Hello,

We make drives and motion parts, and sell them by catalogue to builders of packaging, assembly and test machines. We need a brushless AC servo motor, frame 60, for small feed and indexing axes: 5,000 a year.

It must give 1.4 N m continuously and 4.4 N m peak while accelerating, and run at 6,000 rpm with 880 W at the shaft. Our 400 V drive reads a two-pole resolver (7 V, 10 kHz) and PTC thermistors for 140 °C. It holds one fixed resolver offset, so every motor's zero must lie within half a degree. Keep cogging under 0.05 N m peak to peak and rotor inertia under 0.4 kg cm². No brake is needed.

Belts and pinions put 200 N sideways on the middle of the shaft end and 60 N inward along it. The bearings should last 10,000 hours at that load and full speed. The motor meets wash water, or gear oil at the shaft, so it must be IP65. It bolts to an aluminium plate of 300 x 300 x 12 mm in air up to 40 °C. Insulation is class F.

The machine side is fixed: pilot 60 j6, 2.5 mm high; four M5 cap screws on a 75 mm circle, put in from the motor's side; shaft 11 k6, 23 mm long, with a DIN 6885 A keyway for a 4 x 4 x 18 key and an M4 end thread. Our cables need two M23 x 1 receptacles, six contacts for power and twelve for signals, facing rearward. A customer must be able to change a damaged receptacle without touching the winding.

Room is 80 mm wide, 80 mm above the shaft axis, 40 mm below it and 150 mm behind the mounting face, without cable plugs. Mass: 1.9 kg at most.

We have a machine shop and a winding and assembly floor. Around us are foundries, forges, press and sheet-metal shops, extruders, plastic and rubber moulders, sinterers, heat treaters, platers and painters.

Regards

---

Depths run rearward from the flange face, in mm.

**What the axis asks for**

- Current: 39.6 V between lines at 1,000 rpm gives about 0.65 N m/A. So 1.4 N m takes 2.2 A, and 6,000 rpm induces 238 V, which leaves room under 400 V.
- Heat at 1.4 N m and 6,000 rpm: the warm winding takes about 2.4 A, so copper loses 3 x 2.4² x 4.7 ohms = 81 W. Iron and friction add an estimated 33 W. Most of this must leave through the flange.
- Side load: the bearing centres lie at 13 and 95, and the load at -11.5. The front bearing carries 200 x 106.5 / 82 = 260 N, the rear one 60 N.

**Fitting 150 mm behind the flange**

1. The order is seal, front bearing, stator (27 to 77.4), rear bearing (91 to 99) and resolver (103 to 119). The rear face comes at 131.
2. The receptacles stand in a block on top of the body. On the rear face, their 25.5 would bring the length to 156.5, which is too long. On the block they end at 135.5, and its top is 70.5 above the axis.
3. The body is 60 square with corner channels. Their floor has a radius of 30.5, so an M5 head of 8.5 on the 75 circle clears it by 2.7. The rear housing's lower corners are cut 11, which lets a straight 4 mm key pass. Its upper corners carry the block, so the upper screws need a short L-key.

**Making torque in a 55 mm stator**

4. The stator is 55 across and 50.4 long, with a 31 bore. At 1.4 N m the gap shear is 1.4 / (2π x 0.0155² x 0.0504) = 18 kPa, moderate for a closed motor.
5. A one-piece stator wound through its bore needs a lane for the needle in every slot. I split it instead into a star of twelve teeth and a yoke ring. Coils are wound on bobbins and pushed on from outside, with only 0.3 between neighbours. 61 turns of 0.45 wire put 9.7 mm² of copper in about 16.7 mm² of room, 58%. 77 turns of 0.4 would hold as much copper, but need so much voltage that the peak torque would end at about 5,300 rpm.
6. Bridges of 0.4 x 3 join the teeth at the bore. They leak a little flux, but saturate. Twelve yoke notches take the torque: 4.4 / 0.025 / 12 = 15 N each at peak.
7. Twelve teeth and eight poles cog 24 times a turn. The two rotor half stacks therefore stand 7.5 degrees apart. The flats lie half of that off the driving tongue, so turning one half over gives the angle with one lamination.
8. Each 4 g magnet pulls outward with 0.004 x 0.0135 x 628² = 21 N at full speed. It is bonded to its flat, under a glass wrap of 30.1 that leaves a running gap of 0.45. Eight holes under the poles reduce inertia.

**Getting the heat out**

9. Flange, bearing seat and stator bore are one aluminium casting. An extruded body with a front plate would put a joint in the heat path and another fit between bearing and stator.
10. The stator is shrunk in 0.061 to 0.095 tight. The housing's hoop stress averages up to 0.095 / 55 x 71,000 = 123 MPa, against about 160 MPa yield. The 2.5 walls in the middle of the flats carry more than the average, so before release their own stress at the tightest fit has to be worked out, and then tested. The fit lets go after a rise of 0.061 / (55 x 9.8e-6) = 113 K, at about 133 °C.
11. Epoxy fills the coil ends and carries their heat to the housing. Bobbins and connection ring are PPS, because the 140 °C trip is above what PBT bears for long.

**Shaft, bearings and seal**

12. A 6001 sits in front and a 6000 at the rear. The rear one locates the shaft, so the resolver beside it stays in line. The housing outgrows the shaft by about 82 x 9.8e-6 x 80 = 0.06; the front outer ring slides, and a wave washer takes that up. In its gap of 1.5 it presses with about 63 N.
13. The washer also loads the front bearing, which carries an equivalent 0.56 x 260 + 2 x 63 = 272 N. With a catalogue rating of 5.1 kN, its fatigue life is (5,100 / 272)³ = 6,600 million turns, or 18,000 h. The rear one carries an equivalent 0.56 x 60 + 1.7 x 123 = 243 N. At 4.6 kN that gives about 19,000 h.
14. The C45 shaft bends at 200 x 24.5 / 170 = 29 MPa in the 12 journal. Under the keyway, counting only a circle of 8.5, peak torque gives 36 MPa. Even trebled for notches, these 87 and 108 MPa stay under C45's fatigue limits of about 250 in bending and 150 in torsion.
15. The seal runs on a hardened sleeve of 16, at 5 m/s. The shaft's own step from 11 to 12 is only 0.5 high; the sleeve's face gives a hub a proper shoulder. The seal's lip faces the water or oil.

**One zero for every motor**

16. Neither half of the resolver is keyed. A nut clamps its rotor and three clamps hold its stator, so both can be turned to the magnets' zero first.

**Receptacles that come off**

17. Three keyed sockets stand in a silicone grommet in the pad under the block. Plugs and earth lug pass the block's 18 ports. To change a receptacle, one unscrews both from the block, since they stand over its foot screws, then lifts the block and unplugs the damaged one, and for power also unscrews the earth lug; the potted winding stays closed.
18. Three thermistor beads in series lie on the coil ends, one per phase. They and six resolver leads take eight of the twelve signal contacts. U, V, W and earth take four power contacts.
19. Five fluororubber O-rings close housing joint, cover, block and both receptacles. The two long block screws stand inside the block's O-ring, so their heads bear on sealing rings.

**Making it at 5,000 a year**

- Housings, cover and block: die-cast A380, with draft, then machined at fits and sealing faces and painted.
- Laminations: 140 of each of three shapes, stamped from 0.35 strip with bonding varnish and baked into stacks. The yoke's rim is ground as a stack.
- Bobbins and ring: moulded in PPS-GF40. Separators: die-cut polyester laminate. Grommet: moulded silicone.
- Shaft: turned, milled and ground. Sleeve: turned, hardened and ground. Discs and spacer: turned.
- Resolver clamps: stamped from hard stainless strip.
- Bought: bearings, wave washer, retaining ring, seal, resolver, thermistors, magnets, connectors, sockets, plugs, earth lug, O-rings, screws, nut, washers, wire, resin and tape.

**Assembly and service**

1. Push the wound bobbins onto the star, slide on the yoke, add separators, beads and ring, join the leads and test.
2. Heat the main housing to 180 °C, drop the stator in and pot it.
3. Build and balance the rotor. Press on front bearing and sleeve, then the rear housing with its bearing locked in.
4. Lay in the wave washer and guide the rotor in with a fixture; the 28 front bearing passes the 31 bore. Tighten four M3 x 45 screws.
5. Fit the resolver, hold the shaft with direct current, set the zero and clamp.
6. Fit grommet, earth lug, plugs, block, receptacles, cover and shaft seal.

Lifting the cover reaches the resolver.

**Check against the brief**

- 1.4 N m at 6,000 rpm, 880 W: missed by the upper estimate. Estimates put the winding between 130 and 147 °C, and the trip is at 140. A smaller plate means derating. Before release the stack must grow until the upper estimate also stays clear of the trip; how much of the 14.5 still free behind the motor this takes has to be worked out, and it costs mass and inertia. The model still lacks the longer stack.
- 4.4 N m peak: by estimate met to about 5,300 x 77 / 61 = 6,690 rpm, which leaves a tenth of speed in hand for the estimate. It takes about 7.2 A, or 7.8 A warm, 26% more than 77 turns would; whether the drive can supply it must be checked. A longer stack needs in proportion fewer turns.
- 6,000 rpm from 400 V: met by estimate, at about 250 V warm.
- Resolver (two-pole, 7 V, 10 kHz) and thermistors (140 °C): met. Zero: set within 0.25 degrees, to be tested.
- Cogging: estimated 0.03 N m, to be tested. Inertia: estimated 0.31 kg cm², and with all 14.5 added to the stack up to 0.31 x 64.9 / 50.4 = 0.40, right at the limit. It has to be worked out for the chosen length, and the core's eight holes enlarged if it isn't under 0.4; to be tested.
- Shaft loads: met. Bearing life: fatigue met at about 18,000 h; grease life near 100 °C to be tested.
- IP65: to be tested. Class F (155 °C): not yet fully shown. Wire of class 200, class F resin and separators, and PPS meet it, but the model gives no class for the sleeves and leads in the winding, which must be specified to match.
- Pilot (60 j6 x 2.5), bolts (four M5 on 75), shaft end (11 k6 x 23, keyway for 4 x 4 x 18, M4) and connectors (M23 x 1, six and twelve contacts): met. Receptacle change: met.
- Room: met as drawn, at 70 of 80 wide, 70.5 of 80 above, 35 of 40 below and 135.5 of 150 behind.
- Mass: met as drawn, to be checked with the longer stack. It is nominally 1.5 kg; a sum with the large block and both connectors gives about 1.65 kg. Iron, copper, magnets, shaft and housing add about 16 g per mm of stack, so all 14.5 would make it 1.65 + 14.5 x 0.016 = 1.88 kg.
- No brake: met; the unpowered shaft turns freely.

design.py (build123d, millimetres) builds the pieces and their assembly, and ends with product, the parts list, where each made piece names the folder of its shop programs. Its other words: bodies: what moves as one, the first standing still; joins: how the copies of a body hold; joints: a tree, each at 0 in the pose drawn; flexible: thin and springy; cables: drawn only; order: each copy with the way it comes from, and how far; show: about six seconds of the product at work; stands: false if it is held, hung or bolted down; mounted: what a wall, door or bench holds; part_of: the larger machine; in_place: wound, tied or threaded where it sits; yearly: how many are made in a year; spec: the ratings, loads, sizes and flows of such a product; drives: what moves each axis; tolerances: datums, sizes and fits that matter, by piece. Part 1 of 2:

FILE: design.py
"""Brushless AC servo motor: frame 60, 1.4 N m, 6000 rpm, eight poles, resolver, IP65.

Round pieces are drawn along z, which runs rearward from the flange face, with y up.
"""

import functools
import math

from build123d import *


# Flange, for a 60 j6 pilot and four M5 bolts on a circle of 75
FLANGE, FLANGE_CORNER, FLANGE_RIM, FLANGE_ROOT = 70, 6, 6.6, 7
PILOT_D, PILOT_H = 60, 2.5
BOLT_CIRCLE, BOLT_HOLE = 75, 6
RECESS_D, RECESS_FLOOR, NOSE_D = 54, 3, 32

# Main housing
BODY, JOINT = 60, 89
CHANNEL_WALL, CHANNEL_FLOOR_R = 20, 30.5
NECK_WALL, NECK_FLOOR_R, NECK_END, RAMP_END = 16, 26.5, 21, 25
CHANNEL_EDGE, CHANNEL_LEAN, CHANNEL_BLEND, NECK_BLEND = 1, 0.3, 1, 0.8
SEAL_D, SEAL_W, SEAL_AT, LIP_D = 26, 5, 1, 20  # nose and seal lie behind the shaft's shoulder, so that a hub turns clear
FRONT_WALL, FRONT_SEAT_AT, HUB_D, HUB_END = 6.5, 7.5, 35, 18
ROOM_R, ROOM_FLAT, ROOM_FLAT_END = 25.9, 23, 23.2
LEAD_IN, SEAT_PLAY, MOUTH_FLARE, MOUTH_L = 0.5, 0.01, 0.35, 0.8
EDGE_BREAK = 0.3  # on the cut edges of the castings

# Rear housing; its depths run from the joint
REAR_L, REAR_DRAFT, TOP_CORNER, LOW_CORNER, REAR_EDGE = 42, 0.6, 1.5, 11, 0.5
PAD_W, PAD_L, PAD_TOP = 55, 29, 32
SPIGOT_L, SPIGOT_LAND, SPIGOT_BORE, SPIGOT_PLAY = 5, 2.5, 49.6, 0.04
REAR_HUB_D, REAR_HUB_AT, REAR_LIP_D, WEB_AT = 33, 0.5, 22, 12.3
BOSS_D, BOSS_UP, BOSS_AT = 7, 21.3, 2
NEST_ROOM_R, REAR_BORE, REAR_BORE_AT, EAR_FLOOR = 25.2, 52, 31, 38
# The mouth is wider than the cover's O-ring, and the lead-in lies below the pockets of the lugs, unbroken all round
REAR_MOUTH, REAR_LEAD_FROM, REAR_LEAD_TO = 52.9, 36.4, 37.8
WINDOW_W, WINDOW_FROM, WINDOW_TO, WINDOW_FLOOR, WINDOW_R, WINDOW_LEDGE = 17, 4, 17.5, 19.4, 3.5, 0.75
TIE_X, TIE_Y, TIE_SEAT = 25.5, 16.5, 38
CORNER_AT, CORNER_W, CORNER_DEEP, LEAD_R, LEAD_DEEP = 24, 6.8, 20.5, 2.3, 16
WELL_FROM, WELL_TO, WELL_IN, WELL_OUT, WELL_FLOOR, WELL_R = 3.8, 19.2, 14.8, 23.4, 20.5, 2.6
PIT_X, PIT_AT, PIT_D, PIT_DEEP = 16.8, 25.3, 4.2, 6
EARTH_X, EARTH_AT, EARTH_TAP = 11.7, 11.5, 7.7
TRACK_W, TRACK_FROM, TRACK_TO, TRACK_R, TRACK_DEEP = 51.2, 1.8, 21.2, 4.5, 1.15  # the middle of the groove for the block's O-ring
CORE_DRAFT, CAST_R = 2, 1

# Rear cover
COVER_T, COVER_SKIRT, COVER_LAND, COVER_WALL = 2.2, 6.5, 1.2, 2.8
EAR_X, EAR_Y, EAR_R, EAR_ROOM = 15.5, 24.3, 3.6, 0.3
PRY_X, PRY_Y, PRY_W, PRY_L, PRY_DEEP = 20.2, 22, 4, 5.6, 1.2

# O-rings of 1.5 cord, squeezed by a fifth
CORD, GROOVE_W, GROOVE_DEEP = 1.5, 2, 1.2

# Connector block; x runs forward from its connector face, z up from its underside
BLOCK_AT = 110
BLOCK_W, BLOCK_L, BLOCK_H, BLOCK_DRAFT, BLOCK_EDGE = 65, 22.5, 38.5, 1.3, 1.1
BEVEL_X, BEVEL_Y, BEVEL_BLEND, LEDGE_UP, LEDGE = 5.5, 4.5, 2, 19.5, 0.3
FOOT_L, FOOT_H = 8, 5
BLOCK_SCREW_Y, LONG_SCREW_X, FOOT_SCREW_X = 11.5, 16, -4
BOX_W, BOX_FROM, BOX_TO, BOX_ROOF, BOX_R, ROOF_R, BOX_DRAFT, COLUMN_R, COLUMN_BLEND = 48.8, 5.5, 17.6, 2.5, 2.2, 0.6, 1.2, 3.1, 1.5
RIB_W, CORNER_RIB_W, RIB_T, RIB_R, RIB_FROM = 13, 3.4, 2.4, 1, 9.5  # metal behind the threads of the receptacle screws
SEAL_RING_T = 0.5  # the long screws stand inside the O-ring, so each head bears on a sealing ring

# Keyed sockets on the pad: poles, pitch, width, thickness, height, the plug's height, place across, depth
PHASE_SOCKET = (3, 3, 10, 4.4, 12, 6, 0, 7.2)
RESOLVER_SOCKET = (6, 1.25, 8.6, 3.2, 8, 4, -2.6, 12)
THERMISTOR_SOCKET = (2, 1.25, 3.6, 3.2, 8, 4, 4.8, 12)
SOCKET_WALL, SOCKET_RIM, SOCKET_RIM_T, SOCKET_KEY = 0.5, 0.3, 0.8, 0.8
GROMMET_T, GROMMET_GRIP = 4, 0.1

# M23 x 1 receptacles with a square flange
PORT_Y, PORT_UP = 14.5, 22.5
PORT_D, PORT_DEEP = 18, 10
PLATE, PLATE_T, PLATE_R, PLATE_HOLES, PLATE_HOLE = 26.5, 2.5, 3, 21, 3.2
THREAD_D, THREAD_PITCH, COLLAR_FLATS = 23, 1, 23.4
POWER_COLLAR, POWER_L, SIGNAL_COLLAR, SIGNAL_L = 9.6, 25.5, 13.3, 24
SIGNAL_NECK_D, SIGNAL_BEAD_D, SIGNAL_BASE_D, LOBE_D, LOBE_W, LOBE_END = 21.6, 23.4, 22.2, 25, 8, 7
INDEX_W, INDEX_TOP = 1.4, 13.2  # a rib on top of each collar lets a finger find the key
POST_D, POST_H = 4.4, 2  # the outer top screw of the signal receptacle stands on a post
POWER_NOSE_D, NOSE_SEAM, SEAM_W, KEY_MARK_W, KEY_MARK_L, KEY_MARK_AT = 21.4, 1.9, 0.3, 1.6, 3, 2.3
SHELL_BORE, SHANK_D, SHANK_AT, INSERT_D, INSERT_FACE = 18.6, 20, 3, 16, 12
PIN_TAIL, PIN_TIP, PORT_RING = -4, 21, 19
POWER_PIN_D, POWER_PIN_R, SIGNAL_PIN_D, SIGNAL_PIN_R = 2, 4.8, 1, (6, 2.3)

# Stator: a star of twelve teeth, joined at the bore by thin bridges, in a yoke ring; along a tooth, sizes run out from the axis
# Each sheet carries bonding varnish; the press stacks to height, within half a sheet
SHEET, VARNISH, SHEETS, STACK_AT, TEETH = 0.35, 0.01, 140, 27, 12
LAYER = SHEET + VARNISH
STACK = LAYER * SHEETS - VARNISH
STATOR_D, STATOR_BORE, SHRINK = 55, 31, 0.09
TOOTH_W, TIP_ROOT, STAR_D, TOOTH_R, BRIDGE_W, BRIDGE_L, BRIDGE_R = 4, 16.1, 50, 0.2, 0.4, 3, 0.3
YOKE_AT, SLOT_R, NOTCH_PLAY = 24.6, 1, 0.04
# The bobbin's wall is the thinnest that fills over the stack's length
BOBBIN_WALL, BOBBIN_PLAY, BOBBIN_END_PLAY, BOBBIN_LEAD, WIRE_R = 0.8, 0.05, 0.2, 0.3, 0.3
# Saddle, cheeks and tabs of a bobbin end so far beyond the stack
SADDLE_H, INNER_CHEEK, OUTER_CHEEK, END_H, TAB_W = 1.2, 3.3, 4.7, 5.5, 4
SEPARATOR_T, SEPARATOR_FROM, SEPARATOR_W, SEPARATOR_OVER, COIL_GAP = 0.2, 16.3, 9, 2.5, 0.3
TURNS, WIRE = 61, 0.45
TAIL_D, TAIL_IN, TAIL_OUT, TAIL_OVER = 0.8, 18.9, 21.7, 1.1
RING_D, RING_BORE, RING_WALL, RING_H, RING_SKIRT, TAIL_HOLE = 47.2, 32.2, 1, 4.6, 1, 1.1
SENSE_HOLE, SENSE_R, SENSE_ANGLE = 2.2, 20, 75
POT_OVER, POT_TO = 5, 88
BEAD_D, BEAD_L, BEAD_ALONG, BEAD_ANGLE = 2, 3, 19.8, 54

# Rotor: eight poles in two rows, which stand half a cogging period apart
POLES, CORE_FLATS, NIB_R, CORE_SEAT, CORE_PLAY = 8, 24.5, 0.5, 15, 0.03
SKEW = 180 / math.lcm(TEETH, POLES)
TONGUE_W, TONGUE_AT, SLOT_W, SLOT_FLOOR = 2.9, 6.3, 3, 6.1
LIGHT_CIRCLE, LIGHT_HOLE = 19.5, 2.8
MAGNET_W, MAGNET_T, CROWN_R, WRAP_D, WRAP_BORE = 9, 2.6, 14, 30.1, 29.3
DISC_D, DISC_T = 29.5, 3

# Shaft: end 11 k6 x 23, keyway DIN 6885 A 4 x 4 x 18; the key goes in with the coupling and is left out
SHAFT_D, SHAFT_OUT, KEY_W, KEY_L, KEY_DEEP, KEY_END, KEY_ANGLE = 11, 23, 4, 18, 2.5, 2, -20
END_THREAD, END_THREAD_L, END_CENTRE, TAIL_CENTRE = 4, 10, 5.4, 3
COLLAR_D, SEAT_END, NECK_D, TAIL_THREAD, TAIL_PITCH, SHAFT_END = 17, 81.5, 12, 8, 1, 125.5
SHAFT_EDGE, RING_GRIP, RELIEF_W, RELIEF_D = 0.4, 0.005, 2, 6.6
# The seal runs on a hardened sleeve; its face, level with the flange, is the shoulder for a hub, and it abuts the bearing's inner ring
SLEEVE_D, SLEEVE_GRIP, SLEEVE_EDGE, JOURNAL_AT = 16, 0.02, 0.3, 0.5

# Ball bearings 6001 and 6000: bore, outside, width, over the inner ring
FRONT_BEARING, FRONT_BEARING_AT = (12, 28, 8, 17.1), 9
REAR_BEARING, REAR_BEARING_AT = (10, 26, 8, 15.1), 91
BALL_D = 4.76
WAVE_D, WAVE_BORE, WAVE_T, WAVE_FREE, WAVE_PRESSED = 27.4, 22, 0.3, 3, 1.7
CLIP_GROOVE_D, CLIP_GROOVE_W, CLIP_T = 27.2, 1.3, 1.2  # DIN 472 for a bore of 26

# Frameless resolver, size 15
RESOLVER_AT, RESOLVER_D, RESOLVER_L, RESOLVER_BORE = 103, 36.83, 16, 9.52
RIM_W, RIM_GROOVE_W, RIM_GROOVE_D, RESOLVER_GAP_D, RESOLVER_LEADS = 2.36, 2, 34.3, 21, 7
RESOLVER_SEAT, SPACER_D, SPACER_EDGE, WASHER_T = 9.5, 14, 0.3, 1.6
# Each clamp bridges from the resolver's rim to a ledge, so that it squeezes whatever the rim's tolerance
CLAMP_CIRCLE, CLAMP_T, CLAMP_W, CLAMP_NOSE, CLAMP_LEDGE_R, CLAMP_RELIEF = 42.2, 1.2, 6, 3.6, 23, 0.4

# Screws: thread: pitch, clearance hole, head, head height, key
SCREWS = {2.5: (0.45, 2.7, 4.5, 2.5, 2), 3: (0.5, 3.4, 5.5, 3, 2.5), 4: (0.7, 4.5, 7, 4, 3)}
HEAD_SEAT_D, LONG, SHORT, SMALL = 6, 45, 8, 6
TIE_TAP, LONG_TAP, FOOT_TAP, EAR_TAP, PORT_TAP = 8, 10.3, 6.8, 6.6, 6.3
LUG_T, LOCK_T = 0.6, 0.4

AXIS_UP = FLANGE / 2
STACK_END = STACK_AT + STACK
SLOT_ANGLE = 180 / TEETH
RING_AT = STACK_END + END_H
TAIL_END = RING_AT + RING_WALL + TAIL_OVER
SOCKETS = (PHASE_SOCKET, RESOLVER_SOCKET, THERMISTOR_SOCKET)
REAR_SEAT = REAR_BEARING_AT - JOINT
CLIP_AT = REAR_SEAT + REAR_BEARING[2]
RESOLVER_FLOOR = RESOLVER_AT - JOINT
WEB_BACK = RESOLVER_FLOOR + RIM_W
TIES = [(sx * TIE_X, sy * TIE_Y) for sx, sy in ((1, 1), (-1, 1), (-1, -1), (1, -1))]
EARS = [(sx * EAR_X, sy * EAR_Y) for sx, sy in ((1, 1), (-1, 1), (-1, -1), (1, -1))]
LONG_SCREWS = [(LONG_SCREW_X, side * BLOCK_SCREW_Y) for side in (-1, 1)]
FOOT_SCREWS = [(FOOT_SCREW_X, side * BLOCK_SCREW_Y) for side in (-1, 1)]
PLATE_SCREWS = [(sx * PLATE_HOLES / 2, sy * PLATE_HOLES / 2) for sx, sy in ((1, 1), (-1, 1), (-1, -1), (1, -1))]
POST_AT = PLATE_SCREWS[1]
CLAMP_ANGLES = (30, 150, 270)
LOW = (Align.CENTER, Align.CENTER, Align.MIN)
HIGH = (Align.CENTER, Align.CENTER, Align.MAX)


def polar(r, angle):
    return r * math.cos(math.radians(angle)), r * math.sin(math.radians(angle))


def lean(length, angle):
    return length * math.tan(math.radians(angle))


def half_section(*points):
    """The outline of a round piece, from points of radius and depth; a third number rounds that corner."""
    with BuildSketch(Plane.XZ) as outline:
        with BuildLine():
            Polyline(*[point[:2] for point in points], close=True)
        make_face()
        for r, depth, radius in (point for point in points if len(point) == 3):
            fillet(outline.vertices().sort_by_distance((r, depth, 0))[0], radius)
    return outline.sketch


def ring_section(bore, outside, length, edge=0.0):
    """The outline of a ring with broken edges."""
    with BuildSketch(Plane.XZ) as outline:
        with Locations((bore / 2, 0)):
            Rectangle((outside - bore) / 2, length, align=Align.MIN)
        if edge:
            chamfer(outline.vertices(), edge)
    return outline.sketch


def drilled_depth(thread, depth):
    return depth + 1.6 * SCREWS[thread][0]


def tapped_hole(thread, depth):
    """A blind thread at each current location, with the drilled hole beneath it."""
    Cylinder(thread / 2, depth, align=HIGH, mode=Mode.SUBTRACT)
    Cylinder((thread - SCREWS[thread][0]) / 2, drilled_depth(thread, depth), align=HIGH, mode=Mode.SUBTRACT)


# ---------------------------------------------------------------- main housing


def channels(wall, floor_r, depth):
    """The four corner channels, which let bolts and a key reach the flange."""
    face, top = BODY / 2, wall - CHANNEL_LEAN
    foot = math.sqrt(floor_r**2 - wall**2)
    with BuildSketch() as corner:
        with BuildLine():
            ThreePointArc((wall, foot), polar(floor_r, 45), (foot, wall))
            Polyline((foot, wall), (face - CHANNEL_EDGE, top), (face + 1, top - CHANNEL_EDGE - 1), (face + 1, face + 1), (top - CHANNEL_EDGE - 1, face + 1), (top, face - CHANNEL_EDGE), (wall, foot))
        make_face()
        fillet(corner.vertices().sort_by_distance((0, 0, 0))[:2], CHANNEL_BLEND)
    return [Location((0, 0, depth), (0, 0, 90 * k)) * corner.face() for k in range(4)]


@functools.cache
def main_skin():
    """The outside of the main housing, from the flange face to the joint."""
    with BuildPart() as skin:
        Box(BODY, BODY, JOINT, align=LOW)
        neck, channel = channels(NECK_WALL, NECK_FLOOR_R, NECK_END), channels(CHANNEL_WALL, CHANNEL_FLOOR_R, RAMP_END)
        extrude(neck, NECK_END, dir=(0, 0, -1), mode=Mode.SUBTRACT)
        extrude(channel, JOINT - RAMP_END, dir=(0, 0, 1), mode=Mode.SUBTRACT)
        for ramp in zip(neck, channel):
            loft(ramp, ruled=True, mode=Mode.SUBTRACT)
        with BuildSketch() as plate:
            Rectangle(FLANGE, FLANGE)
            chamfer(plate.vertices(), FLANGE_CORNER)
        extrude(amount=FLANGE_RIM)
        # The back of the flange falls toward the rim, as draft
        for depth, size in ((FLANGE_RIM, 1), (FLANGE_ROOT, 0.55)):
            with BuildSketch(Plane.XY.offset(depth)) as back:
                Rectangle(FLANGE * size, FLANGE * size)
                chamfer(back.vertices(), FLANGE_CORNER * size)
        loft(ruled=True)
        root = [e for e in skin.edges() if all(FLANGE_RIM + 0.01 < v.Z < FLANGE_ROOT for v in e.vertices())]
        fillet(root, NECK_BLEND)
    return skin.part


def front_recess():
    """The cast ring-shaped recess inside the pilot."""
    return [(NOSE_D / 2, SEAL_AT), (NOSE_D / 2 + 0.3, RECESS_FLOOR, CAST_R), (RECESS_D / 2 - 0.5, RECESS_FLOOR, CAST_R), (RECESS_D / 2, -PILOT_H)]


def front_room():
    """The cast room round the bearing hub, from the hub's end to the stator's shoulder."""
    hub_foot = HUB_D / 2 + lean(HUB_END - FRONT_WALL, 3)
    room_foot = ROOM_R - lean(STACK_AT - FRONT_WALL, 1.5)
    return [(HUB_D / 2, HUB_END), (hub_foot, FRONT_WALL, CAST_R), (room_foot, FRONT_WALL, CAST_R), (ROOM_R, STACK_AT)]


@functools.cache
def neck_pads():
    """Metal behind the four reliefs of the neck, which keeps the wall even and keys the potting."""
    top = ROOM_FLAT_END
    foot = ROOM_FLAT - lean(top - FRONT_WALL, 1.5)
    section = half_section((foot - 2, FRONT_WALL - 1), (foot - 2, FRONT_WALL), (foot, FRONT_WALL, CAST_R), (ROOM_FLAT, top - 3, 2), (ROOM_R, top), (ROOM_R, FRONT_WALL - 1))
    with BuildPart() as pads:
        for k in range(4):
            extrude(section.rotate(Axis.Z, 45 + 90 * k), NECK_WALL - 3, both=True)
    return pads.part


def make_main_housing():
    seat, seal, bore = (FRONT_BEARING[1] + SEAT_PLAY) / 2, SEAL_D / 2, STATOR_D / 2
    with BuildPart() as housing:
        add(main_skin())
        ends = housing.faces().filter_by(Plane.XY).sort_by()
        chamfer(ends[0].edges() + ends[-1].edges(), EDGE_BREAK)
        revolve(half_section((0, 0), (PILOT_D / 2, 0), (PILOT_D / 2, LEAD_IN - PILOT_H), (PILOT_D / 2 - LEAD_IN, -PILOT_H), (0, -PILOT_H)), Axis.Z)
        # Seal bore, lip, bearing seat, room for the coil ends and stator bore
        inside = half_section(
            (0, -PILOT_H), *front_recess()[::-1], (seal + LEAD_IN, SEAL_AT), (seal, SEAL_AT + LEAD_IN), (seal, SEAL_AT + SEAL_W), (LIP_D / 2, SEAL_AT + SEAL_W),
            (LIP_D / 2, FRONT_SEAT_AT), (seat, FRONT_SEAT_AT), (seat, HUB_END - LEAD_IN), (seat + LEAD_IN, HUB_END), *front_room(),
            (bore, STACK_AT), (bore, JOINT - MOUTH_L), (bore + MOUTH_FLARE, JOINT), (0, JOINT))
        revolve(inside, Axis.Z, mode=Mode.SUBTRACT)
        chamfer(housing.edges().group_by(Axis.Z)[0].sort_by(SortBy.RADIUS)[0], EDGE_BREAK)
        add(neck_pads())
        with PolarLocations(BOLT_CIRCLE / 2, 4, 45):
            Cylinder(BOLT_HOLE / 2, FLANGE_ROOT, align=LOW, mode=Mode.SUBTRACT)
            Cone(BOLT_HOLE / 2 + EDGE_BREAK, BOLT_HOLE / 2, EDGE_BREAK, align=LOW, mode=Mode.SUBTRACT)
        with Locations(*[(x, y, JOINT) for x, y in TIES]):
            tapped_hole(3, TIE_TAP)
    return housing.part


# ---------------------------------------------------------------- rear housing and cover


@functools.cache
def rear_skin():
    """The outside of the rear housing: square above, where the block stands, and cut away below."""
    with BuildPart() as skin:
        with BuildSketch() as section:
            Rectangle(BODY, BODY)
            chamfer(section.vertices().group_by(Axis.Y)[-1], TOP_CORNER)
            chamfer(section.vertices().group_by(Axis.Y)[0], LOW_CORNER)
        extrude(amount=REAR_L, taper=REAR_DRAFT)
        chamfer(skin.edges().group_by(Axis.Z)[-1], REAR_EDGE)
        with BuildSketch(Plane.XZ.offset(-PAD_TOP)):
            Trapezoid(PAD_W, PAD_L, 90 - REAR_DRAFT, align=(Align.CENTER, Align.MIN))
        extrude(amount=3)
    return skin.part


def rear_pocket():
    """The cast pocket round the rear hub, from the hub's end to the spigot's tip."""
    hub_foot = REAR_HUB_D / 2 + lean(WEB_AT - REAR_HUB_AT, CORE_DRAFT)
    wall_foot = SPIGOT_BORE / 2 - lean(WEB_AT + SPIGOT_L, CORE_DRAFT)
    return [(REAR_HUB_D / 2, REAR_HUB_AT), (hub_foot, WEB_AT, CAST_R), (wall_foot, WEB_AT, CAST_R), (SPIGOT_BORE / 2, -SPIGOT_L)]


@functools.cache
def screw_bosses():
    """Metal for the threads of the two long block screws."""
    with BuildPart() as bosses:
        with Locations(*[(y, BOSS_UP, BOSS_AT) for _, y in LONG_SCREWS]):
            Cone(BOSS_D / 2, BOSS_D / 2 + lean(WEB_AT, CORE_DRAFT), WEB_AT, align=LOW)
    return bosses.part


def ears(radius):
    """Four lugs that reach from the round of the cover to its screws."""
    with BuildSketch() as lugs:
        for x, y in EARS:
            SlotCenterPoint((0.9 * x, 0.9 * y), (x, y), 2 * radius)
    return lugs.sketch


@functools.cache
def rear_hollows():
    """Cast pockets in the rear face: four for the cover's lugs, and two that core out the upper corners."""
    with BuildPart() as hollows:
        with BuildSketch(Plane.XY.offset(EAR_FLOOR)):
            add(ears(EAR_R + EAR_ROOM))
        extrude(amount=REAR_L - EAR_FLOOR, taper=-CORE_DRAFT)
        with BuildSketch(Plane.XY.offset(REAR_L)):
            with Locations((-CORNER_AT, CORNER_AT), (CORNER_AT, CORNER_AT)):
                RectangleRounded(CORNER_W, CORNER_W, 2)
        extrude(amount=-CORNER_DEEP, taper=2.3)
        fillet(hollows.edges().group_by(Axis.Z)[0], CAST_R)
        # A notch beside each lug lets a blade under it; two opposite blades lift the cover square
        with BuildSketch(Plane.XY.offset(EAR_FLOOR - PRY_DEEP)):
            for sx, sy in ((1, 1), (-1, 1), (-1, -1), (1, -1)):
                with Locations((sx * PRY_X, sy * PRY_Y)):
                    SlotOverall(PRY_L, PRY_W, rotation=-45 * sx * sy)
        extrude(amount=REAR_L - EAR_FLOOR + PRY_DEEP, taper=-CORE_DRAFT)
    return hollows.part


@functools.cache
def joint_hollows():
    """Cast holes in the joint face: leads for the four housing screws, and two that core out the lower corners."""
    with BuildPart() as hollows:
        with Locations(*TIES, (-TIE_Y, -TIE_X), (TIE_Y, -TIE_X)):
            Cone(LEAD_R, LEAD_R - lean(LEAD_DEEP, 2.5), LEAD_DEEP, align=LOW)
    return hollows.part


@functools.cache
def pad_wells():
    """Two cast wells under the block and two pits under its foot, which keep the pad's corners thin."""
    with BuildPart() as wells:
        with BuildSketch(Plane.XZ.offset(-PAD_TOP)):
            with Locations(*[(side * (WELL_IN + WELL_OUT) / 2, (WELL_FROM + WELL_TO) / 2) for side in (-1, 1)]):
                RectangleRounded(WELL_OUT - WELL_IN, WELL_TO - WELL_FROM, WELL_R)
        extrude(amount=PAD_TOP - WELL_FLOOR, taper=3)
        fillet(wells.edges().group_by(Axis.Y)[0], CAST_R)
        Cylinder(NEST_ROOM_R + 2.5, REAR_L, align=LOW, mode=Mode.SUBTRACT)
        with Locations(*[pad_place(side * PIT_X, PIT_AT) for side in (-1, 1)]):
            Cone(PIT_D / 2 - lean(PIT_DEEP, 3), PIT_D / 2, PIT_DEEP, align=HIGH)
    return wells.part


def nest_room():
    """The cast wall round the resolver, from the web to where the cover's bore begins."""
    return [(NEST_ROOM_R, WEB_BACK), (NEST_ROOM_R + lean(REAR_BORE_AT - WEB_BACK, 1), REAR_BORE_AT)]


def clamp_seat(nest):
    """From the nest's mouth across the relief under the clamps, up to their ledge."""
    floor = WEB_BACK - CLAMP_RELIEF
    return [(nest, floor - 0.3), (nest + 0.3, floor), (CLAMP_LEDGE_R - 1, floor), (CLAMP_LEDGE_R, WEB_BACK)]


def cover_bore():
    """The bore for the cover's O-ring, its lead-in and the mouth."""
    return [(REAR_BORE / 2, REAR_BORE_AT), (REAR_BORE / 2, REAR_LEAD_FROM), (REAR_MOUTH / 2, REAR_LEAD_TO), (REAR_MOUTH / 2, REAR_L - EDGE_BREAK), (REAR_MOUTH / 2 + EDGE_BREAK, REAR_L)]


def spigot_outline(outside, tip, length, land):
    """A spigot's outside with its lead-in and O-ring groove, from the tip on."""
    r, root = (outside - SPIGOT_PLAY) / 2, outside / 2 - GROOVE_DEEP
    start = tip + land
    return [(r - LEAD_IN, tip), (r, tip + LEAD_IN), (r, start), (root, start), (root, start + GROOVE_W), (r, start + GROOVE_W), (r, tip + length)]


def pad_place(across, depth, up=PAD_TOP):
    """A place on the pad, in the rear housing's frame, with z upward."""
    return Location((across, up, depth), (-90, 0, 0))


def block_depth(x):
    """How far a place on the block lies behind the joint."""
    return BLOCK_AT - x - JOINT


def window_outline(inset=0.0, ledge=0.0):
    with BuildSketch(Plane.XZ.offset(-PAD_TOP)) as window:
        with Locations((0, (WINDOW_FROM + WINDOW_TO) / 2)):
            RectangleRounded(WINDOW_W - 2 * (inset + ledge), WINDOW_TO - WINDOW_FROM - 2 * inset, WINDOW_R - inset)
    return window.sketch


def track_outline(outward=0.0):
    """The way of the block's O-ring round the pad."""
    with BuildSketch(Plane.XZ.offset(-PAD_TOP)) as track:
        with Locations((0, (TRACK_FROM + TRACK_TO) / 2)):
            RectangleRounded(TRACK_W + 2 * outward, TRACK_TO - TRACK_FROM + 2 * outward, TRACK_R + outward)
    return track.sketch


def make_rear_housing():
    seat, nest = (REAR_BEARING[1] + SEAT_PLAY) / 2, (RESOLVER_D + 2 * SEAT_PLAY) / 2
    with BuildPart() as housing:
        add(rear_skin())
        joint, pad = housing.faces().sort_by(Axis.Z)[0], housing.faces().sort_by(Axis.Y)[-1]
        chamfer({*joint.edges(), *pad.edges()}, EDGE_BREAK)
        revolve(half_section((0, -SPIGOT_L), *spigot_outline(STATOR_D, -SPIGOT_L, SPIGOT_L, SPIGOT_LAND), (0, 0)), Axis.Z)
        # Pocket, bearing seat with its ring groove, resolver nest and cover bore
        inside = half_section(
            (0, -SPIGOT_L), *rear_pocket()[::-1], (REAR_LIP_D / 2, REAR_HUB_AT), (REAR_LIP_D / 2, REAR_SEAT), (seat, REAR_SEAT),
            (seat, CLIP_AT), (CLIP_GROOVE_D / 2, CLIP_AT), (CLIP_GROOVE_D / 2, CLIP_AT + CLIP_GROOVE_W), (seat, CLIP_AT + CLIP_GROOVE_W),
            (seat, RESOLVER_FLOOR - LEAD_IN), (seat + LEAD_IN, RESOLVER_FLOOR), (nest, RESOLVER_FLOOR), *clamp_seat(nest),
            *nest_room(), *cover_bore(), (0, REAR_L))
        revolve(inside, Axis.Z, mode=Mode.SUBTRACT)
        add(screw_bosses())
        add([rear_hollows(), joint_hollows(), pad_wells()], mode=Mode.SUBTRACT)
        with Locations(*[(x, y, EAR_FLOOR) for x, y in EARS]):
            tapped_hole(3, EAR_TAP)
        with Locations(*[(x, y, REAR_L) for x, y in TIES]):
            CounterBoreHole(SCREWS[3][1] / 2, HEAD_SEAT_D / 2, REAR_L - TIE_SEAT)
        with Locations(*[(*polar(CLAMP_CIRCLE / 2, a), WEB_BACK) for a in CLAMP_ANGLES]):
            Cylinder(2.5 / 2, WEB_BACK - WEB_AT + 1, align=HIGH, mode=Mode.SUBTRACT)
        # The window lies open over the pocket and cuts through the web, so that the sockets of both rooms come up through it
        extrude(window_outline(ledge=WINDOW_LEDGE), PAD_TOP - WINDOW_FLOOR, mode=Mode.SUBTRACT)
        extrude(window_outline(), GROMMET_T, mode=Mode.SUBTRACT)
        extrude(track_outline(GROOVE_W / 2) - track_outline(-GROOVE_W / 2), TRACK_DEEP, dir=(0, -1, 0), mode=Mode.SUBTRACT)
        with Locations(*[pad_place(y, block_depth(x)) for x, y in LONG_SCREWS]):
            tapped_hole(3, LONG_TAP)
        with Locations(*[pad_place(y, block_depth(x)) for x, y in FOOT_SCREWS]):
            tapped_hole(3, FOOT_TAP)
        with Locations(pad_place(EARTH_X, EARTH_AT)):
            tapped_hole(3, EARTH_TAP)
    return housing.part


def skirt_inside():
    """The cast inside of the cover's skirt, from the plate to the tip."""
    r = REAR_BORE / 2 - COVER_WALL
    foot = r - lean(COVER_SKIRT, 4)
    return [(r, 0), (r, COVER_T / 2), (foot - 2, COVER_T / 2), (foot - 2, 0), (foot, 0, CAST_R), (r, -COVER_SKIRT)]


def cover_plate():
    with BuildSketch() as plate:
        Circle(REAR_MOUTH / 2 - EAR_ROOM)
        add(ears(EAR_R))
        with Locations(*EARS):
            Circle(SCREWS[3][1] / 2, mode=Mode.SUBTRACT)
    return plate.sketch


def make_rear_cover():
    with BuildPart() as cover:
        extrude(cover_plate(), COVER_T)
        revolve(half_section(*spigot_outline(REAR_BORE, -COVER_SKIRT, COVER_SKIRT, COVER_LAND), *skirt_inside()), Axis.Z)
    return cover.part


# ---------------------------------------------------------------- connector block


def block_plan(bevel_back=0.0):
    """The block from above, at its widest, with both front corners bevelled."""
    side = BLOCK_W / 2
    half = [(-2, side), (BLOCK_L - BEVEL_X - bevel_back * BEVEL_X / BEVEL_Y, side), (BLOCK_L, side - BEVEL_Y - bevel_back)]
    with BuildSketch(Plane.XY.offset(FOOT_H)) as plan:
        Polygon(*[(x, -y) for x, y in half], *half[::-1], align=None)
        fillet(plan.vertices().group_by(Axis.X)[-1], BEVEL_BLEND)
    return plan.sketch


@functools.cache
def block_skin():
    """The outside of the block as cast: it flares from the pad's width to room for two connectors."""
    with BuildPart() as skin:
        extrude(block_plan(LEDGE), BLOCK_H - FOOT_H, taper=BLOCK_DRAFT)
        chamfer(skin.edges().group_by(Axis.Z)[-1], BLOCK_EDGE)
        extrude(block_plan(), LEDGE_UP - FOOT_H, taper=BLOCK_DRAFT)
        extrude(block_plan(), -FOOT_H, taper=CORE_DRAFT)
        with BuildSketch(Plane.YZ):
            with BuildLine():
                Polyline((PAD_W / 2, 0), (BLOCK_W / 2, FOOT_H), (BLOCK_W / 2, 0), close=True)
            make_face()
            mirror(about=Plane.YZ)
        extrude(amount=BLOCK_L, both=True, mode=Mode.SUBTRACT)
    return skin.part


@functools.cache
def block_foot(length=FOOT_L):
    with BuildPart() as foot:
        with BuildSketch(Plane.YZ.offset(-length)):
            Trapezoid(PAD_W, FOOT_H, 91, align=(Align.CENTER, Align.MIN))
        extrude(amount=length + BOX_FROM)
    return foot.part


@functools.cache
def block_room():
    """The room for the leads, round the columns of the two long screws; three ribs take the threads of the receptacle screws."""
    with BuildPart() as room:
        with BuildSketch() as plan:
            with Locations(((BOX_FROM + BOX_TO) / 2, 0)):
                RectangleRounded(BOX_TO - BOX_FROM, BOX_W, BOX_R)
            for x, y in LONG_SCREWS:
                SlotCenterPoint((BOX_TO, y), (x, y), 2 * COLUMN_R, mode=Mode.SUBTRACT)
            fillet(plan.vertices().group_by(Axis.X)[-1].sort_by(Axis.Y)[1:-1], COLUMN_BLEND)
        extrude(amount=BLOCK_H - BOX_ROOF, taper=BOX_DRAFT)
        fillet(room.edges().group_by(Axis.Z)[-1], ROOF_R)
        with BuildSketch(Plane.XY.offset(RIB_FROM)):
            with Locations((BOX_FROM, 0)):
                RectangleRounded(2 * RIB_T, RIB_W, RIB_R)
            with Locations((BOX_FROM, -BOX_W / 2), (BOX_FROM, BOX_W / 2)):
                RectangleRounded(2 * RIB_T, CORNER_RIB_W, RIB_R)
        extrude(amount=BLOCK_H - RIB_FROM, taper=-BOX_DRAFT, mode=Mode.SUBTRACT)
    return room.part


def head_seats():
    """Where the four block screws are sunk: each place is the floor of a counterbore."""
    head = SCREWS[3][3]
    return [(x, y, BLOCK_H - head - SEAL_RING_T) for x, y in LONG_SCREWS] + [(x, y, FOOT_H - head) for x, y in FOOT_SCREWS]


def make_connector_block():
    # Its cut edges are broken on the mill and are drawn square
    with BuildPart() as block:
        add(block_skin())
        split(bisect_by=Plane.YZ, keep=Keep.TOP)
        add(block_foot())
        add(block_room(), mode=Mode.SUBTRACT)
        with Locations(*head_seats()):
            Cylinder(HEAD_SEAT_D / 2, SCREWS[3][3] + SEAL_RING_T, align=LOW, mode=Mode.SUBTRACT)
            Cylinder(SCREWS[3][1] / 2, BLOCK_H, align=HIGH, mode=Mode.SUBTRACT)
        with Locations(*[Location((0, side * PORT_Y, PORT_UP), (0, -90, 0)) for side in (-1, 1)]):
            Cylinder(PORT_D / 2, PORT_DEEP, align=HIGH, mode=Mode.SUBTRACT)
            with Locations(*PLATE_SCREWS):
                tapped_hole(3, PORT_TAP)
    return block.part


def make_socket_grommet():
    """Shuts the pad's window and holds the three sockets; it lies on the window's two ledges, and the block's wall keeps it down."""
    with BuildPart() as grommet:
        extrude(window_outline(-GROMMET_GRIP), GROMMET_T)
        with BuildSketch(Plane.XZ.offset(-PAD_TOP)):
            for _, _, width, thick, _, _, across, depth in SOCKETS:
                with Locations((across, depth)):
                    RectangleRounded(width, thick, SOCKET_WALL)
        extrude(amount=GROMMET_T, mode=Mode.SUBTRACT)
    return grommet.part


# ---------------------------------------------------------------- stator


def slot_side(along, gap):
    """Across a tooth: the line that keeps half of gap from the middle of the slot."""
    return lean(along, SLOT_ANGLE) - gap / 2 / math.cos(math.radians(SLOT_ANGLE))


def teeth(width, diameter):
    """Twelve bars that run out from the axis to a circle."""
    with BuildSketch() as bars:
        with PolarLocations(0, TEETH // 2, angular_range=180):
            Rectangle(2 * diameter, width)
        Circle(diameter / 2, mode=Mode.INTERSECT)
    return bars.sketch


def flats(apothem):
    """A polygon with one side square to each tooth."""
    with BuildSketch() as polygon:
        RegularPolygon(apothem, TEETH, major_radius=False, rotation=SLOT_ANGLE)
    return polygon.sketch


def corners_at(sketch, radius):
    return sketch.vertices().filter_by(lambda v: abs(math.hypot(v.X, v.Y) - radius) < 1e-3)


@functools.cache
def star_outline():
    """The teeth and their shoulders; between two shoulders a notch leaves a bridge, which saturates and so leaks little flux."""
    floor = STATOR_BORE / 2 + BRIDGE_W
    with BuildSketch() as star:
        add(flats(TIP_ROOT))
        with PolarLocations(floor, TEETH, SLOT_ANGLE):
            Rectangle(BRIDGE_L, BRIDGE_L, mode=Mode.SUBTRACT)
        Circle(floor)
        add(teeth(TOOTH_W, STAR_D))
        fillet(corners_at(star, floor), BRIDGE_R)
        fillet(corners_at(star, math.hypot(TIP_ROOT, TOOTH_W / 2)) + corners_at(star, STAR_D / 2), TOOTH_R)
    return star.sketch


def make_star_lamination():
    """Its slots are open to the outside, so that wound bobbins slide onto the teeth."""
    with BuildPart() as lamination:
        with BuildSketch():
            add(star_outline())
            Circle(STATOR_BORE / 2, mode=Mode.SUBTRACT)
        extrude(amount=SHEET)
    return lamination.part


@functools.cache
def yoke_opening():
    """A flat behind each bobbin, with a notch that takes the end of its tooth and so the torque."""
    with BuildSketch() as opening:
        add(flats(YOKE_AT))
        fillet(opening.vertices(), SLOT_R)
        add(teeth(TOOTH_W + NOTCH_PLAY, STAR_D + NOTCH_PLAY))
        fillet(corners_at(opening, (STAR_D + NOTCH_PLAY) / 2), TOOTH_R)
    return opening.sketch


def make_yoke_lamination():
    with BuildPart() as lamination:
        with BuildSketch():
            Circle((STATOR_D + SHRINK) / 2)
            add(yoke_opening(), mode=Mode.SUBTRACT)
        extrude(amount=SHEET)
    return lamination.part


HOLE_W, HOLE_L = TOOTH_W + 2 * BOBBIN_PLAY, STACK + 2 * BOBBIN_END_PLAY
EYE_W, EYE_L, EYE_R = HOLE_W + 2 * BOBBIN_WALL, STACK + 2 * SADDLE_H, SADDLE_H - BOBBIN_END_PLAY
COIL_FROM, COIL_TO = TIP_ROOT + BOBBIN_WALL, YOKE_AT - BOBBIN_PLAY - BOBBIN_WALL


def coil_side(along):
    return slot_side(along, COIL_GAP)


@functools.cache
def bobbin_cheeks():
    """Both cheeks; the inner one has a tab at each end, and the connection ring sits on the rear tabs."""
    with BuildPart() as cheeks:
        with BuildSketch(Plane.YZ.offset(TIP_ROOT)):
            RectangleRounded(2 * coil_side(TIP_ROOT), STACK + 2 * INNER_CHEEK, 2)
            RectangleRounded(TAB_W, STACK + 2 * END_H, BOBBIN_WALL)
        with BuildSketch(Plane.YZ.offset(COIL_TO)):
            RectangleRounded(2 * coil_side(COIL_TO), STACK + 2 * OUTER_CHEEK, OUTER_CHEEK - BOBBIN_END_PLAY)
        extrude(amount=BOBBIN_WALL)
    return cheeks.part


@functools.cache
def make_bobbin():
    """Insulates one coil from tooth, shoulders and yoke; it is alike at both ends."""
    with BuildPart() as bobbin:
        add(bobbin_cheeks())
        with BuildSketch(Plane.YZ.offset(COIL_FROM)):
            RectangleRounded(EYE_W, EYE_L, EYE_R)
        extrude(amount=COIL_TO - COIL_FROM)
        fillet([edge for face in bobbin.faces().filter_by(Plane.YZ) for wire in face.inner_wires() for edge in wire.edges()], WIRE_R)
        Box(STATOR_D, HOLE_W, HOLE_L, mode=Mode.SUBTRACT)
        # The lead-in also clears the roots of the tooth
        chamfer(bobbin.faces().sort_by(Axis.X)[0].inner_wires()[0].edges(), BOBBIN_LEAD)
    return bobbin.part


def coil_tails():
    """Adds the sleeved start and finish of a coil, at its rear end."""
    with Locations(*[(along, 0, EYE_L / 2 + 1) for along in (TAIL_IN, TAIL_OUT)]):
        Cylinder(TAIL_D / 2, TAIL_END - STACK_END - SADDLE_H - 1, align=LOW)


@functools.cache
def make_coil():
    """Layer-wound on its bobbin, on a spindle, before the bobbin goes onto its tooth."""
    # The turns are drawn as the room that they fill, which just takes 61 of the thickest wire of this grade
    with BuildPart() as coil:
        with BuildSketch() as turns:
            Polygon((COIL_FROM, EYE_W / 2), (COIL_TO, EYE_W / 2), (COIL_TO, coil_side(COIL_TO)), (COIL_FROM, coil_side(COIL_FROM)), align=None)
            fillet(turns.vertices(), WIRE_R)
        with BuildSketch(Plane.YZ, mode=Mode.PRIVATE) as eye:
            RectangleRounded(EYE_W, EYE_L, EYE_R)
        sweep(turns.sketch, eye.sketch.wire())
        coil_tails()
    return coil.part


def wound_bobbin():
    """The room that a bobbin and its coil take in the resin."""
    build = coil_side(COIL_FROM) - EYE_W / 2
    with BuildPart() as room:
        with BuildSketch(Plane.YZ.offset(COIL_FROM)):
            RectangleRounded(EYE_W + 2 * build, EYE_L + 2 * build, EYE_R + build)
        extrude(amount=COIL_TO - COIL_FROM, taper=-SLOT_ANGLE)
        add(bobbin_cheeks())
        coil_tails()
    return room.part


@functools.cache
def make_phase_separator():
    """A flat strip in the middle of a slot, between the coils of two phases."""
    with BuildPart() as separator:
        Box(SEPARATOR_W, STACK + 2 * SEPARATOR_OVER, SEPARATOR_T, align=(Align.MIN, Align.CENTER, Align.CENTER))
    return separator.part


def make_thermistor():
    with BuildPart() as bead:
        Cylinder(BEAD_D / 2, BEAD_L)
        fillet(bead.edges().filter_by(GeomType.CIRCLE), 0.4)
    return bead.part


COIL_ANGLES = [120 + 2 * SLOT_ANGLE * k for k in range(TEETH)]
COIL_PLACES = [Location((0, 0, STACK_AT + STACK / 2), (0, 0, a)) for a in COIL_ANGLES]
SEPARATOR_PLACES = [place * Rot(0, 0, SLOT_ANGLE) * Location((SEPARATOR_FROM, 0, 0), (90, 0, 0)) for place in COIL_PLACES]
# A bead lies against the shoulder of one coil of each phase
ON_SHOULDER = Pos(BEAD_ALONG, EYE_W / 2 - EYE_R, EYE_L / 2 - EYE_R) * Rot(BEAD_ANGLE, 0, 0) * Pos(0, EYE_R + coil_side(BEAD_ALONG) - EYE_W / 2, 0)
BEAD_PLACES = [COIL_PLACES[k] * ON_SHOULDER * Rot(0, 0, SLOT_ANGLE) * Pos(0, BEAD_D / 2 + 0.02, 0) * Rot(0, 90, 0) for k in (-2, -1, 0)]


@functools.cache
def make_connection_ring():
    """A trough on the rear tabs of the bobbins: the tails come up through its floor, and its walls keep links and joints from the housing."""
    inner, outer, draft = RING_BORE / 2, RING_D / 2, lean(RING_H - RING_WALL, 1)
    with BuildPart() as ring:
        revolve(half_section(
            (inner, 0), (inner + RING_WALL, 0), (inner + RING_WALL + 0.1, -RING_SKIRT), (inner + 2 * RING_WALL - 0.1, -RING_SKIRT), (inner + 2 * RING_WALL, 0), (outer, 0),
            (outer - draft, RING_H), (outer - RING_WALL + draft, RING_H), (outer - RING_WALL, RING_WALL, 0.3), (inner + RING_WALL, RING_WALL, 0.3),
            (inner + RING_WALL - draft, RING_H), (inner + draft, RING_H)), Axis.Z)
        with PolarLocations(0, TEETH), Locations((TAIL_IN, 0, RING_WALL), (TAIL_OUT, 0, RING_WALL)):
            Cylinder(TAIL_HOLE / 2, RING_WALL, align=HIGH, mode=Mode.SUBTRACT)
        with Locations((*polar(SENSE_R, SENSE_ANGLE), RING_WALL)):
            Cylinder(SENSE_HOLE / 2, RING_WALL, align=HIGH, mode=Mode.SUBTRACT)
    return ring.part

def make_potting():
    """Resin round both coil ends, over every joint of the winding and round the roots of the leads; it carries the coils' heat to the housing."""
    # It is poured flange up, under vacuum, round a mandrel of the stator's bore that draws out rearward; the mandrel's foot is a cup
    # that seals on the outer wall of the connection ring. That wall and the bobbins' front tabs, which carry the gates, stay bare
    bore, level, step, nose = STATOR_BORE / 2, STACK_AT - POT_OVER, STACK_END + POT_OVER, (RING_D - RING_WALL) / 2
    with BuildPart() as resin:
        revolve(half_section((bore, level), (ROOM_R - lean(POT_OVER, 1.5), level), (ROOM_R, STACK_AT), (bore, STACK_AT)), Axis.Z)
        revolve(half_section((bore, STACK_END), (STATOR_D / 2, STACK_END), (STATOR_D / 2, step), (nose + 0.1, step), (nose, POT_TO), (bore + 0.1, POT_TO)), Axis.Z)
        # Of the resin in the slots only that over the bridges is drawn
        with BuildSketch(Plane.XY.offset(STACK_AT - EYE_R)):
            add(flats(YOKE_AT))
            add(flats(TIP_ROOT), mode=Mode.SUBTRACT)
        extrude(amount=STACK + 2 * EYE_R, mode=Mode.SUBTRACT)
        with BuildSketch(Plane.XY.offset(STACK_AT)):
            with PolarLocations(bore + BRIDGE_W, TEETH, SLOT_ANGLE):
                Rectangle(BRIDGE_R, BRIDGE_L - 2 * BRIDGE_R, align=(Align.MIN, Align.CENTER))
        extrude(amount=STACK)
        add(neck_pads(), mode=Mode.SUBTRACT)
        for places, piece in ((COIL_PLACES, wound_bobbin()), (SEPARATOR_PLACES, make_phase_separator()), (BEAD_PLACES, make_thermistor()), ([Pos(0, 0, RING_AT)], make_connection_ring())):
            with Locations(*places):
                add(piece, mode=Mode.SUBTRACT)
        # No resin gets between a bead and its coil
        with Locations(*BEAD_PLACES):
            Box(BEAD_D / 2, 0.7 * BEAD_D, BEAD_L / 2, align=(Align.CENTER, Align.MAX, Align.CENTER), mode=Mode.SUBTRACT)
    return resin.solids().sort_by(SortBy.VOLUME)[-1]


# ---------------------------------------------------------------- rotor


def shaft_outline(stock=0.0):
    """Radius and depth along the shaft, from the output end; stock stays on the ground seats."""
    edge, front, rear = SHAFT_EDGE, (FRONT_BEARING[0] + RING_GRIP) / 2 + stock, (REAR_BEARING[0] + RING_GRIP) / 2 + stock
    out, core, sensor = SHAFT_D / 2 + stock, (CORE_SEAT - CORE_PLAY) / 2 + stock, RESOLVER_SEAT / 2 + stock
    shoulder, collar_end = FRONT_BEARING_AT + FRONT_BEARING[2], STACK_AT - DISC_T
    step, relief = RESOLVER_AT - 1, RESOLVER_AT + RESOLVER_L - 1
    return [
        (out - edge, -SHAFT_OUT), (out, edge - SHAFT_OUT), (out, JOURNAL_AT), (front - edge + 0.1, JOURNAL_AT), (front, JOURNAL_AT + 1), (front, shoulder),
        (COLLAR_D / 2 - 1, shoulder), (COLLAR_D / 2, shoulder + 1), (COLLAR_D / 2, collar_end), (core, collar_end),
        (core, SEAT_END - 1), (core - edge, SEAT_END), (NECK_D / 2, SEAT_END), (NECK_D / 2, REAR_BEARING_AT),
        (rear, REAR_BEARING_AT), (rear, step - 1), (sensor, step), (sensor, relief - edge), (sensor - edge, relief),
        (RELIEF_D / 2, relief), (RELIEF_D / 2, relief + RELIEF_W), (TAIL_THREAD / 2, relief + RELIEF_W),
        (TAIL_THREAD / 2, SHAFT_END - 0.7), (TAIL_THREAD / 2 - 0.7, SHAFT_END)]


KEY_AT = KEY_END + KEY_L / 2 - SHAFT_OUT
SLOT_FROM = STACK_AT - 1


def make_shaft():
    with BuildPart() as shaft:
        # Both ends have a 60 degree centre, for grinding
        centres = [(0, lean(END_CENTRE / 2, 60) - SHAFT_OUT), (END_CENTRE / 2, -SHAFT_OUT)], [(TAIL_CENTRE / 2, SHAFT_END), (0, SHAFT_END - lean(TAIL_CENTRE / 2, 60))]
        revolve(half_section(*centres[0], *shaft_outline(), *centres[1]), Axis.Z)
        with BuildSketch(Plane.XZ.offset(KEY_DEEP - SHAFT_D / 2)):
            with Locations((0, KEY_AT)):
                SlotOverall(KEY_L, KEY_W, rotation=90)
        extrude(amount=-KEY_DEEP, mode=Mode.SUBTRACT)
        # The long groove takes the tongues of the rotor laminations
        with BuildSketch(Plane.XZ.offset(-SLOT_FLOOR)):
            with Locations((0, (SLOT_FROM + SEAT_END + SLOT_W) / 2)):
                SlotCenterToCenter(SEAT_END + SLOT_W - SLOT_FROM, SLOT_W, rotation=90)
        extrude(amount=SLOT_FLOOR - CORE_SEAT / 2, mode=Mode.SUBTRACT)
        with Locations(Location((0, 0, -SHAFT_OUT), (180, 0, 0))):
            tapped_hole(END_THREAD, END_THREAD_L)
    return shaft.part


LIGHT_HOLES = [polar(LIGHT_CIRCLE / 2, 360 / POLES * k + SKEW / 2) for k in range(POLES)]
# The rear half of the stack is turned over; both halves are bonded with their tongues against the same flank of the groove
ROTOR_SHEET_PLACES = [Pos(0, 0, STACK_AT + LAYER * k) * (Location() if k < SHEETS / 2 else Location((0, 0, SHEET), (0, 180, 0))) for k in range(SHEETS)]
MAGNET_ANGLES = [360 / POLES * k + side * SKEW / 2 for side in (1, -1) for k in range(POLES)]
MAGNET_PLACES = [Location((0, 0, STACK_AT + k // POLES * STACK / 2), (0, 0, a)) for k, a in enumerate(MAGNET_ANGLES)]


@functools.cache
def rotor_outline():
    """Eight flats for the magnets, with nibs between them, and a tongue that drives the shaft; the flats stand half the skew off the tongue."""
    with BuildSketch() as outline:
        octagon = RegularPolygon(CORE_FLATS / 2, POLES, major_radius=False, rotation=180 / POLES + SKEW / 2)
        with Locations(*octagon.vertices()):
            Circle(NIB_R)
        Circle(CORE_SEAT / 2, mode=Mode.SUBTRACT)
        with Locations((0, TONGUE_AT)):
            RectangleRounded(TONGUE_W, 3, 0.3, align=(Align.CENTER, Align.MIN))
        # Little flux runs under the middle of a pole, so a hole there saves inertia
        with Locations(*LIGHT_HOLES):
            Circle(LIGHT_HOLE / 2, mode=Mode.SUBTRACT)
    return outline.sketch


def make_rotor_lamination():
    with BuildPart() as lamination:
        extrude(rotor_outline(), SHEET)
    return lamination.part


@functools.cache
def make_magnet():
    """Its back is crowned more tightly than the bore, which softens the cogging."""
    with BuildPart() as magnet:
        with BuildSketch():
            with Locations((CORE_FLATS / 2, 0)):
                Rectangle(2 * MAGNET_T, MAGNET_W, align=(Align.MIN, Align.CENTER))
            with Locations((CORE_FLATS / 2 + MAGNET_T - CROWN_R, 0)):
                Circle(CROWN_R, mode=Mode.INTERSECT)
        extrude(amount=STACK / 2)
    return magnet.part


def make_rotor_wrap():
    with BuildPart() as wrap:
        with BuildSketch(Plane.XY.offset(STACK_AT)):
            Circle(WRAP_D / 2)
            Circle(WRAP_BORE / 2, mode=Mode.SUBTRACT)
        extrude(amount=STACK)
        with Locations(*MAGNET_PLACES):
            add(make_magnet(), mode=Mode.SUBTRACT)
    return wrap.part


SPACER_BORE, SPACER_L = REAR_BEARING[0] + 0.1, RESOLVER_AT - REAR_BEARING_AT - REAR_BEARING[2]


SLEEVE_BORE = FRONT_BEARING[0] + RING_GRIP - SLEEVE_GRIP


def make_seal_sleeve():
    with BuildPart() as sleeve:
        revolve(ring_section(SLEEVE_BORE, SLEEVE_D, FRONT_BEARING_AT, SLEEVE_EDGE), Axis.Z)
    return sleeve.part


def make_balancing_disc():
    # The dimples that each rotor gets at balancing are left out
    with BuildPart() as disc:
        revolve(ring_section(CORE_SEAT, DISC_D, DISC_T, SHAFT_EDGE), Axis.Z)
    return disc.part


def make_resolver_spacer():
    with BuildPart() as spacer:
        revolve(ring_section(SPACER_BORE, SPACER_D, SPACER_L, SPACER_EDGE), Axis.Z)
    return spacer.part


def clamp_outline():
    with BuildSketch() as outline:
        Circle(CLAMP_W / 2)
        Rectangle(CLAMP_NOSE, CLAMP_W, align=(Align.MAX, Align.CENTER))
        fillet(outline.vertices().group_by(Axis.X)[0], 0.8)
        Circle(SCREWS[2.5][1] / 2, mode=Mode.SUBTRACT)
    return outline.sketch


def make_resolver_clamp():
    with BuildPart() as clamp:
        extrude(clamp_outline(), CLAMP_T)
    return clamp.part


# ---------------------------------------------------------------- bought parts


def make_inner_ring(bearing):
    bore, outside, width, over = bearing
    with BuildPart() as ring:
        revolve(ring_section(bore, over, width, 0.3), Axis.Z)
        with Locations((0, 0, width / 2)):
            Torus((bore + outside) / 4, BALL_D / 2 + 0.03, mode=Mode.SUBTRACT)
    return ring.part


def make_outer_ring(bearing):
    """The outer ring with both seals."""
    # The caged balls are drawn as the ring that they sweep
    bore, outside, width, over = bearing
    with BuildPart() as ring:
        revolve(ring_section(bore + outside - over, outside, width, 0.3), Axis.Z)
        for at in (0.3, width - 0.7):
            revolve(half_section((over / 2 + 0.2, at), (outside / 2 - 1, at), (outside / 2 - 1, at + 0.4), (over / 2 + 0.2, at + 0.4)), Axis.Z)
        with Locations((0, 0, width / 2)):
            Torus((bore + outside) / 4, BALL_D / 2)
    return ring.part


def make_wave_washer():
    rise = (WAVE_PRESSED - WAVE_T) / 2
    rims = [Edge.make_spline([(*polar(d / 2, a), rise * math.cos(math.radians(3 * a)) - WAVE_T / 2) for a in range(0, 360, 10)], periodic=True, parameters=list(range(37))) for d in (WAVE_BORE, WAVE_D)]
    with BuildPart() as washer:
        add(Solid.extrude(Face.make_surface_from_curves(*rims), (0, 0, WAVE_T)))
    return washer.part


def make_retaining_ring():
    with BuildPart() as ring:
        with BuildSketch():
            Circle(CLIP_GROOVE_D / 2)
            with Locations((0, -0.5)):
                Circle(CLIP_GROOVE_D / 2 - 2.3, mode=Mode.SUBTRACT)
            eyes = [polar(CLIP_GROOVE_D / 2 - 2.1, 270 + side * 24) for side in (-1, 1)]
            with Locations(*eyes):
                Circle(1.9)
                Circle(1, mode=Mode.SUBTRACT)
            Polygon((0, 0), polar(CLIP_GROOVE_D, 255), polar(CLIP_GROOVE_D, 285), align=None, mode=Mode.SUBTRACT)
        extrude(amount=CLIP_T)
    return ring.part


def make_shaft_seal():
    """It goes in back first, so that its lip and open side face the water or oil outside."""
    shaft, case = SLEEVE_D / 2, SEAL_D / 2 + 0.02
    with BuildPart() as seal:
        revolve(half_section((shaft + 0.6, 0), (case - 0.3, 0), (case, 0.5), (case, SEAL_W), (case - 1.3, SEAL_W), (case - 1.3, 1.3), (shaft + 1.6, 1.3),
                             (shaft + 1.6, SEAL_W - 0.6), (shaft + 0.6, SEAL_W - 0.6), (shaft - 0.15, SEAL_W - 1.5), (shaft + 0.6, 1.5)), Axis.Z)
    return seal.part


def keyed_room(width, thick):
    """The room inside a socket; a cut corner lets the plug in one way only."""
    with BuildSketch() as room:
        Rectangle(width - 2 * SOCKET_WALL, thick - 2 * SOCKET_WALL)
        chamfer(room.vertices().sort_by_distance((width, thick, 0))[0], SOCKET_KEY)
    return room.sketch


def make_socket(socket):
    """The half on the motor's own leads; two rims hold it in the grommet."""
    # Contacts and latch are left out
    _, _, width, thick, high, *_ = socket
    with BuildPart() as housing:
        with BuildSketch():
            RectangleRounded(width, thick, SOCKET_WALL)
        extrude(amount=high)
        for at in (-SOCKET_RIM_T, GROMMET_T):
            with BuildSketch(Plane.XY.offset(at)):
                RectangleRounded(width + 2 * SOCKET_RIM, thick + 2 * SOCKET_RIM, SOCKET_WALL + SOCKET_RIM)
            extrude(amount=SOCKET_RIM_T)
        chamfer(housing.faces().filter_by(Plane.XY).sort_by()[-2].outer_wire().edges(), SOCKET_RIM - 0.05)
        extrude(Pos(0, 0, high) * keyed_room(width, thick), -high / 2, mode=Mode.SUBTRACT)
    return housing.part


def make_plug(socket):
    """The half on the leads of a receptacle."""
    _, _, width, thick, high, grip, *_ = socket
    with BuildPart() as housing:
        with BuildSketch(Plane.XY.offset(high)):
            RectangleRounded(width, thick, SOCKET_WALL)
        extrude(amount=grip)
        extrude(Pos(0, 0, high) * keyed_room(width, thick), -high / 2)
    return housing.part


def make_block_o_ring():
    """As it lies in the pad's groove."""
    way = Pos(0, -TRACK_DEEP / 2, 0) * track_outline().wire()
    with BuildPart() as ring:
        with BuildSketch(Plane(way @ 0, z_dir=way % 0)):
            Circle(CORD / 2)
        sweep(path=way)
    return ring.part


def make_o_ring(bore):
    with BuildPart() as ring:
        Torus((bore + CORD) / 2, CORD / 2)
    return ring.part


def make_resolver_stator():
    with BuildPart() as stator:
        revolve(ring_section(RESOLVER_GAP_D, RESOLVER_D, RESOLVER_L, 0.2), Axis.Z)
        for at in (RIM_W, RESOLVER_L - RIM_W - RIM_GROOVE_W):
            revolve(half_section((RIM_GROOVE_D / 2, at), (RESOLVER_D, at), (RESOLVER_D, at + RIM_GROOVE_W), (RIM_GROOVE_D / 2, at + RIM_GROOVE_W)), Axis.Z, mode=Mode.SUBTRACT)
    return stator.part


def make_resolver_rotor():
    with BuildPart() as rotor:
        revolve(ring_section(RESOLVER_BORE, RESOLVER_GAP_D - 0.6, RESOLVER_L, 0.3), Axis.Z)
    return rotor.part


def make_washer(bore, outside, thickness):
    with BuildPart() as washer:
        revolve(ring_section(bore, outside, thickness), Axis.Z)
    return washer.part


def make_resolver_nut():
    with BuildPart() as nut:
        with BuildSketch():
            RegularPolygon(6.5, 6, major_radius=False)
        extrude(amount=4)
        revolve(ring_section(TAIL_THREAD - 2, 15.1, 4, 0.8), Axis.Z, mode=Mode.INTERSECT)
        Hole(TAIL_THREAD / 2)
    return nut.part


def screw_shank(thread, length):
    tip = 0.12 * thread
    return [(0, -length), (thread / 2 - tip, -length), (thread / 2, tip - length), (thread / 2, 0)]
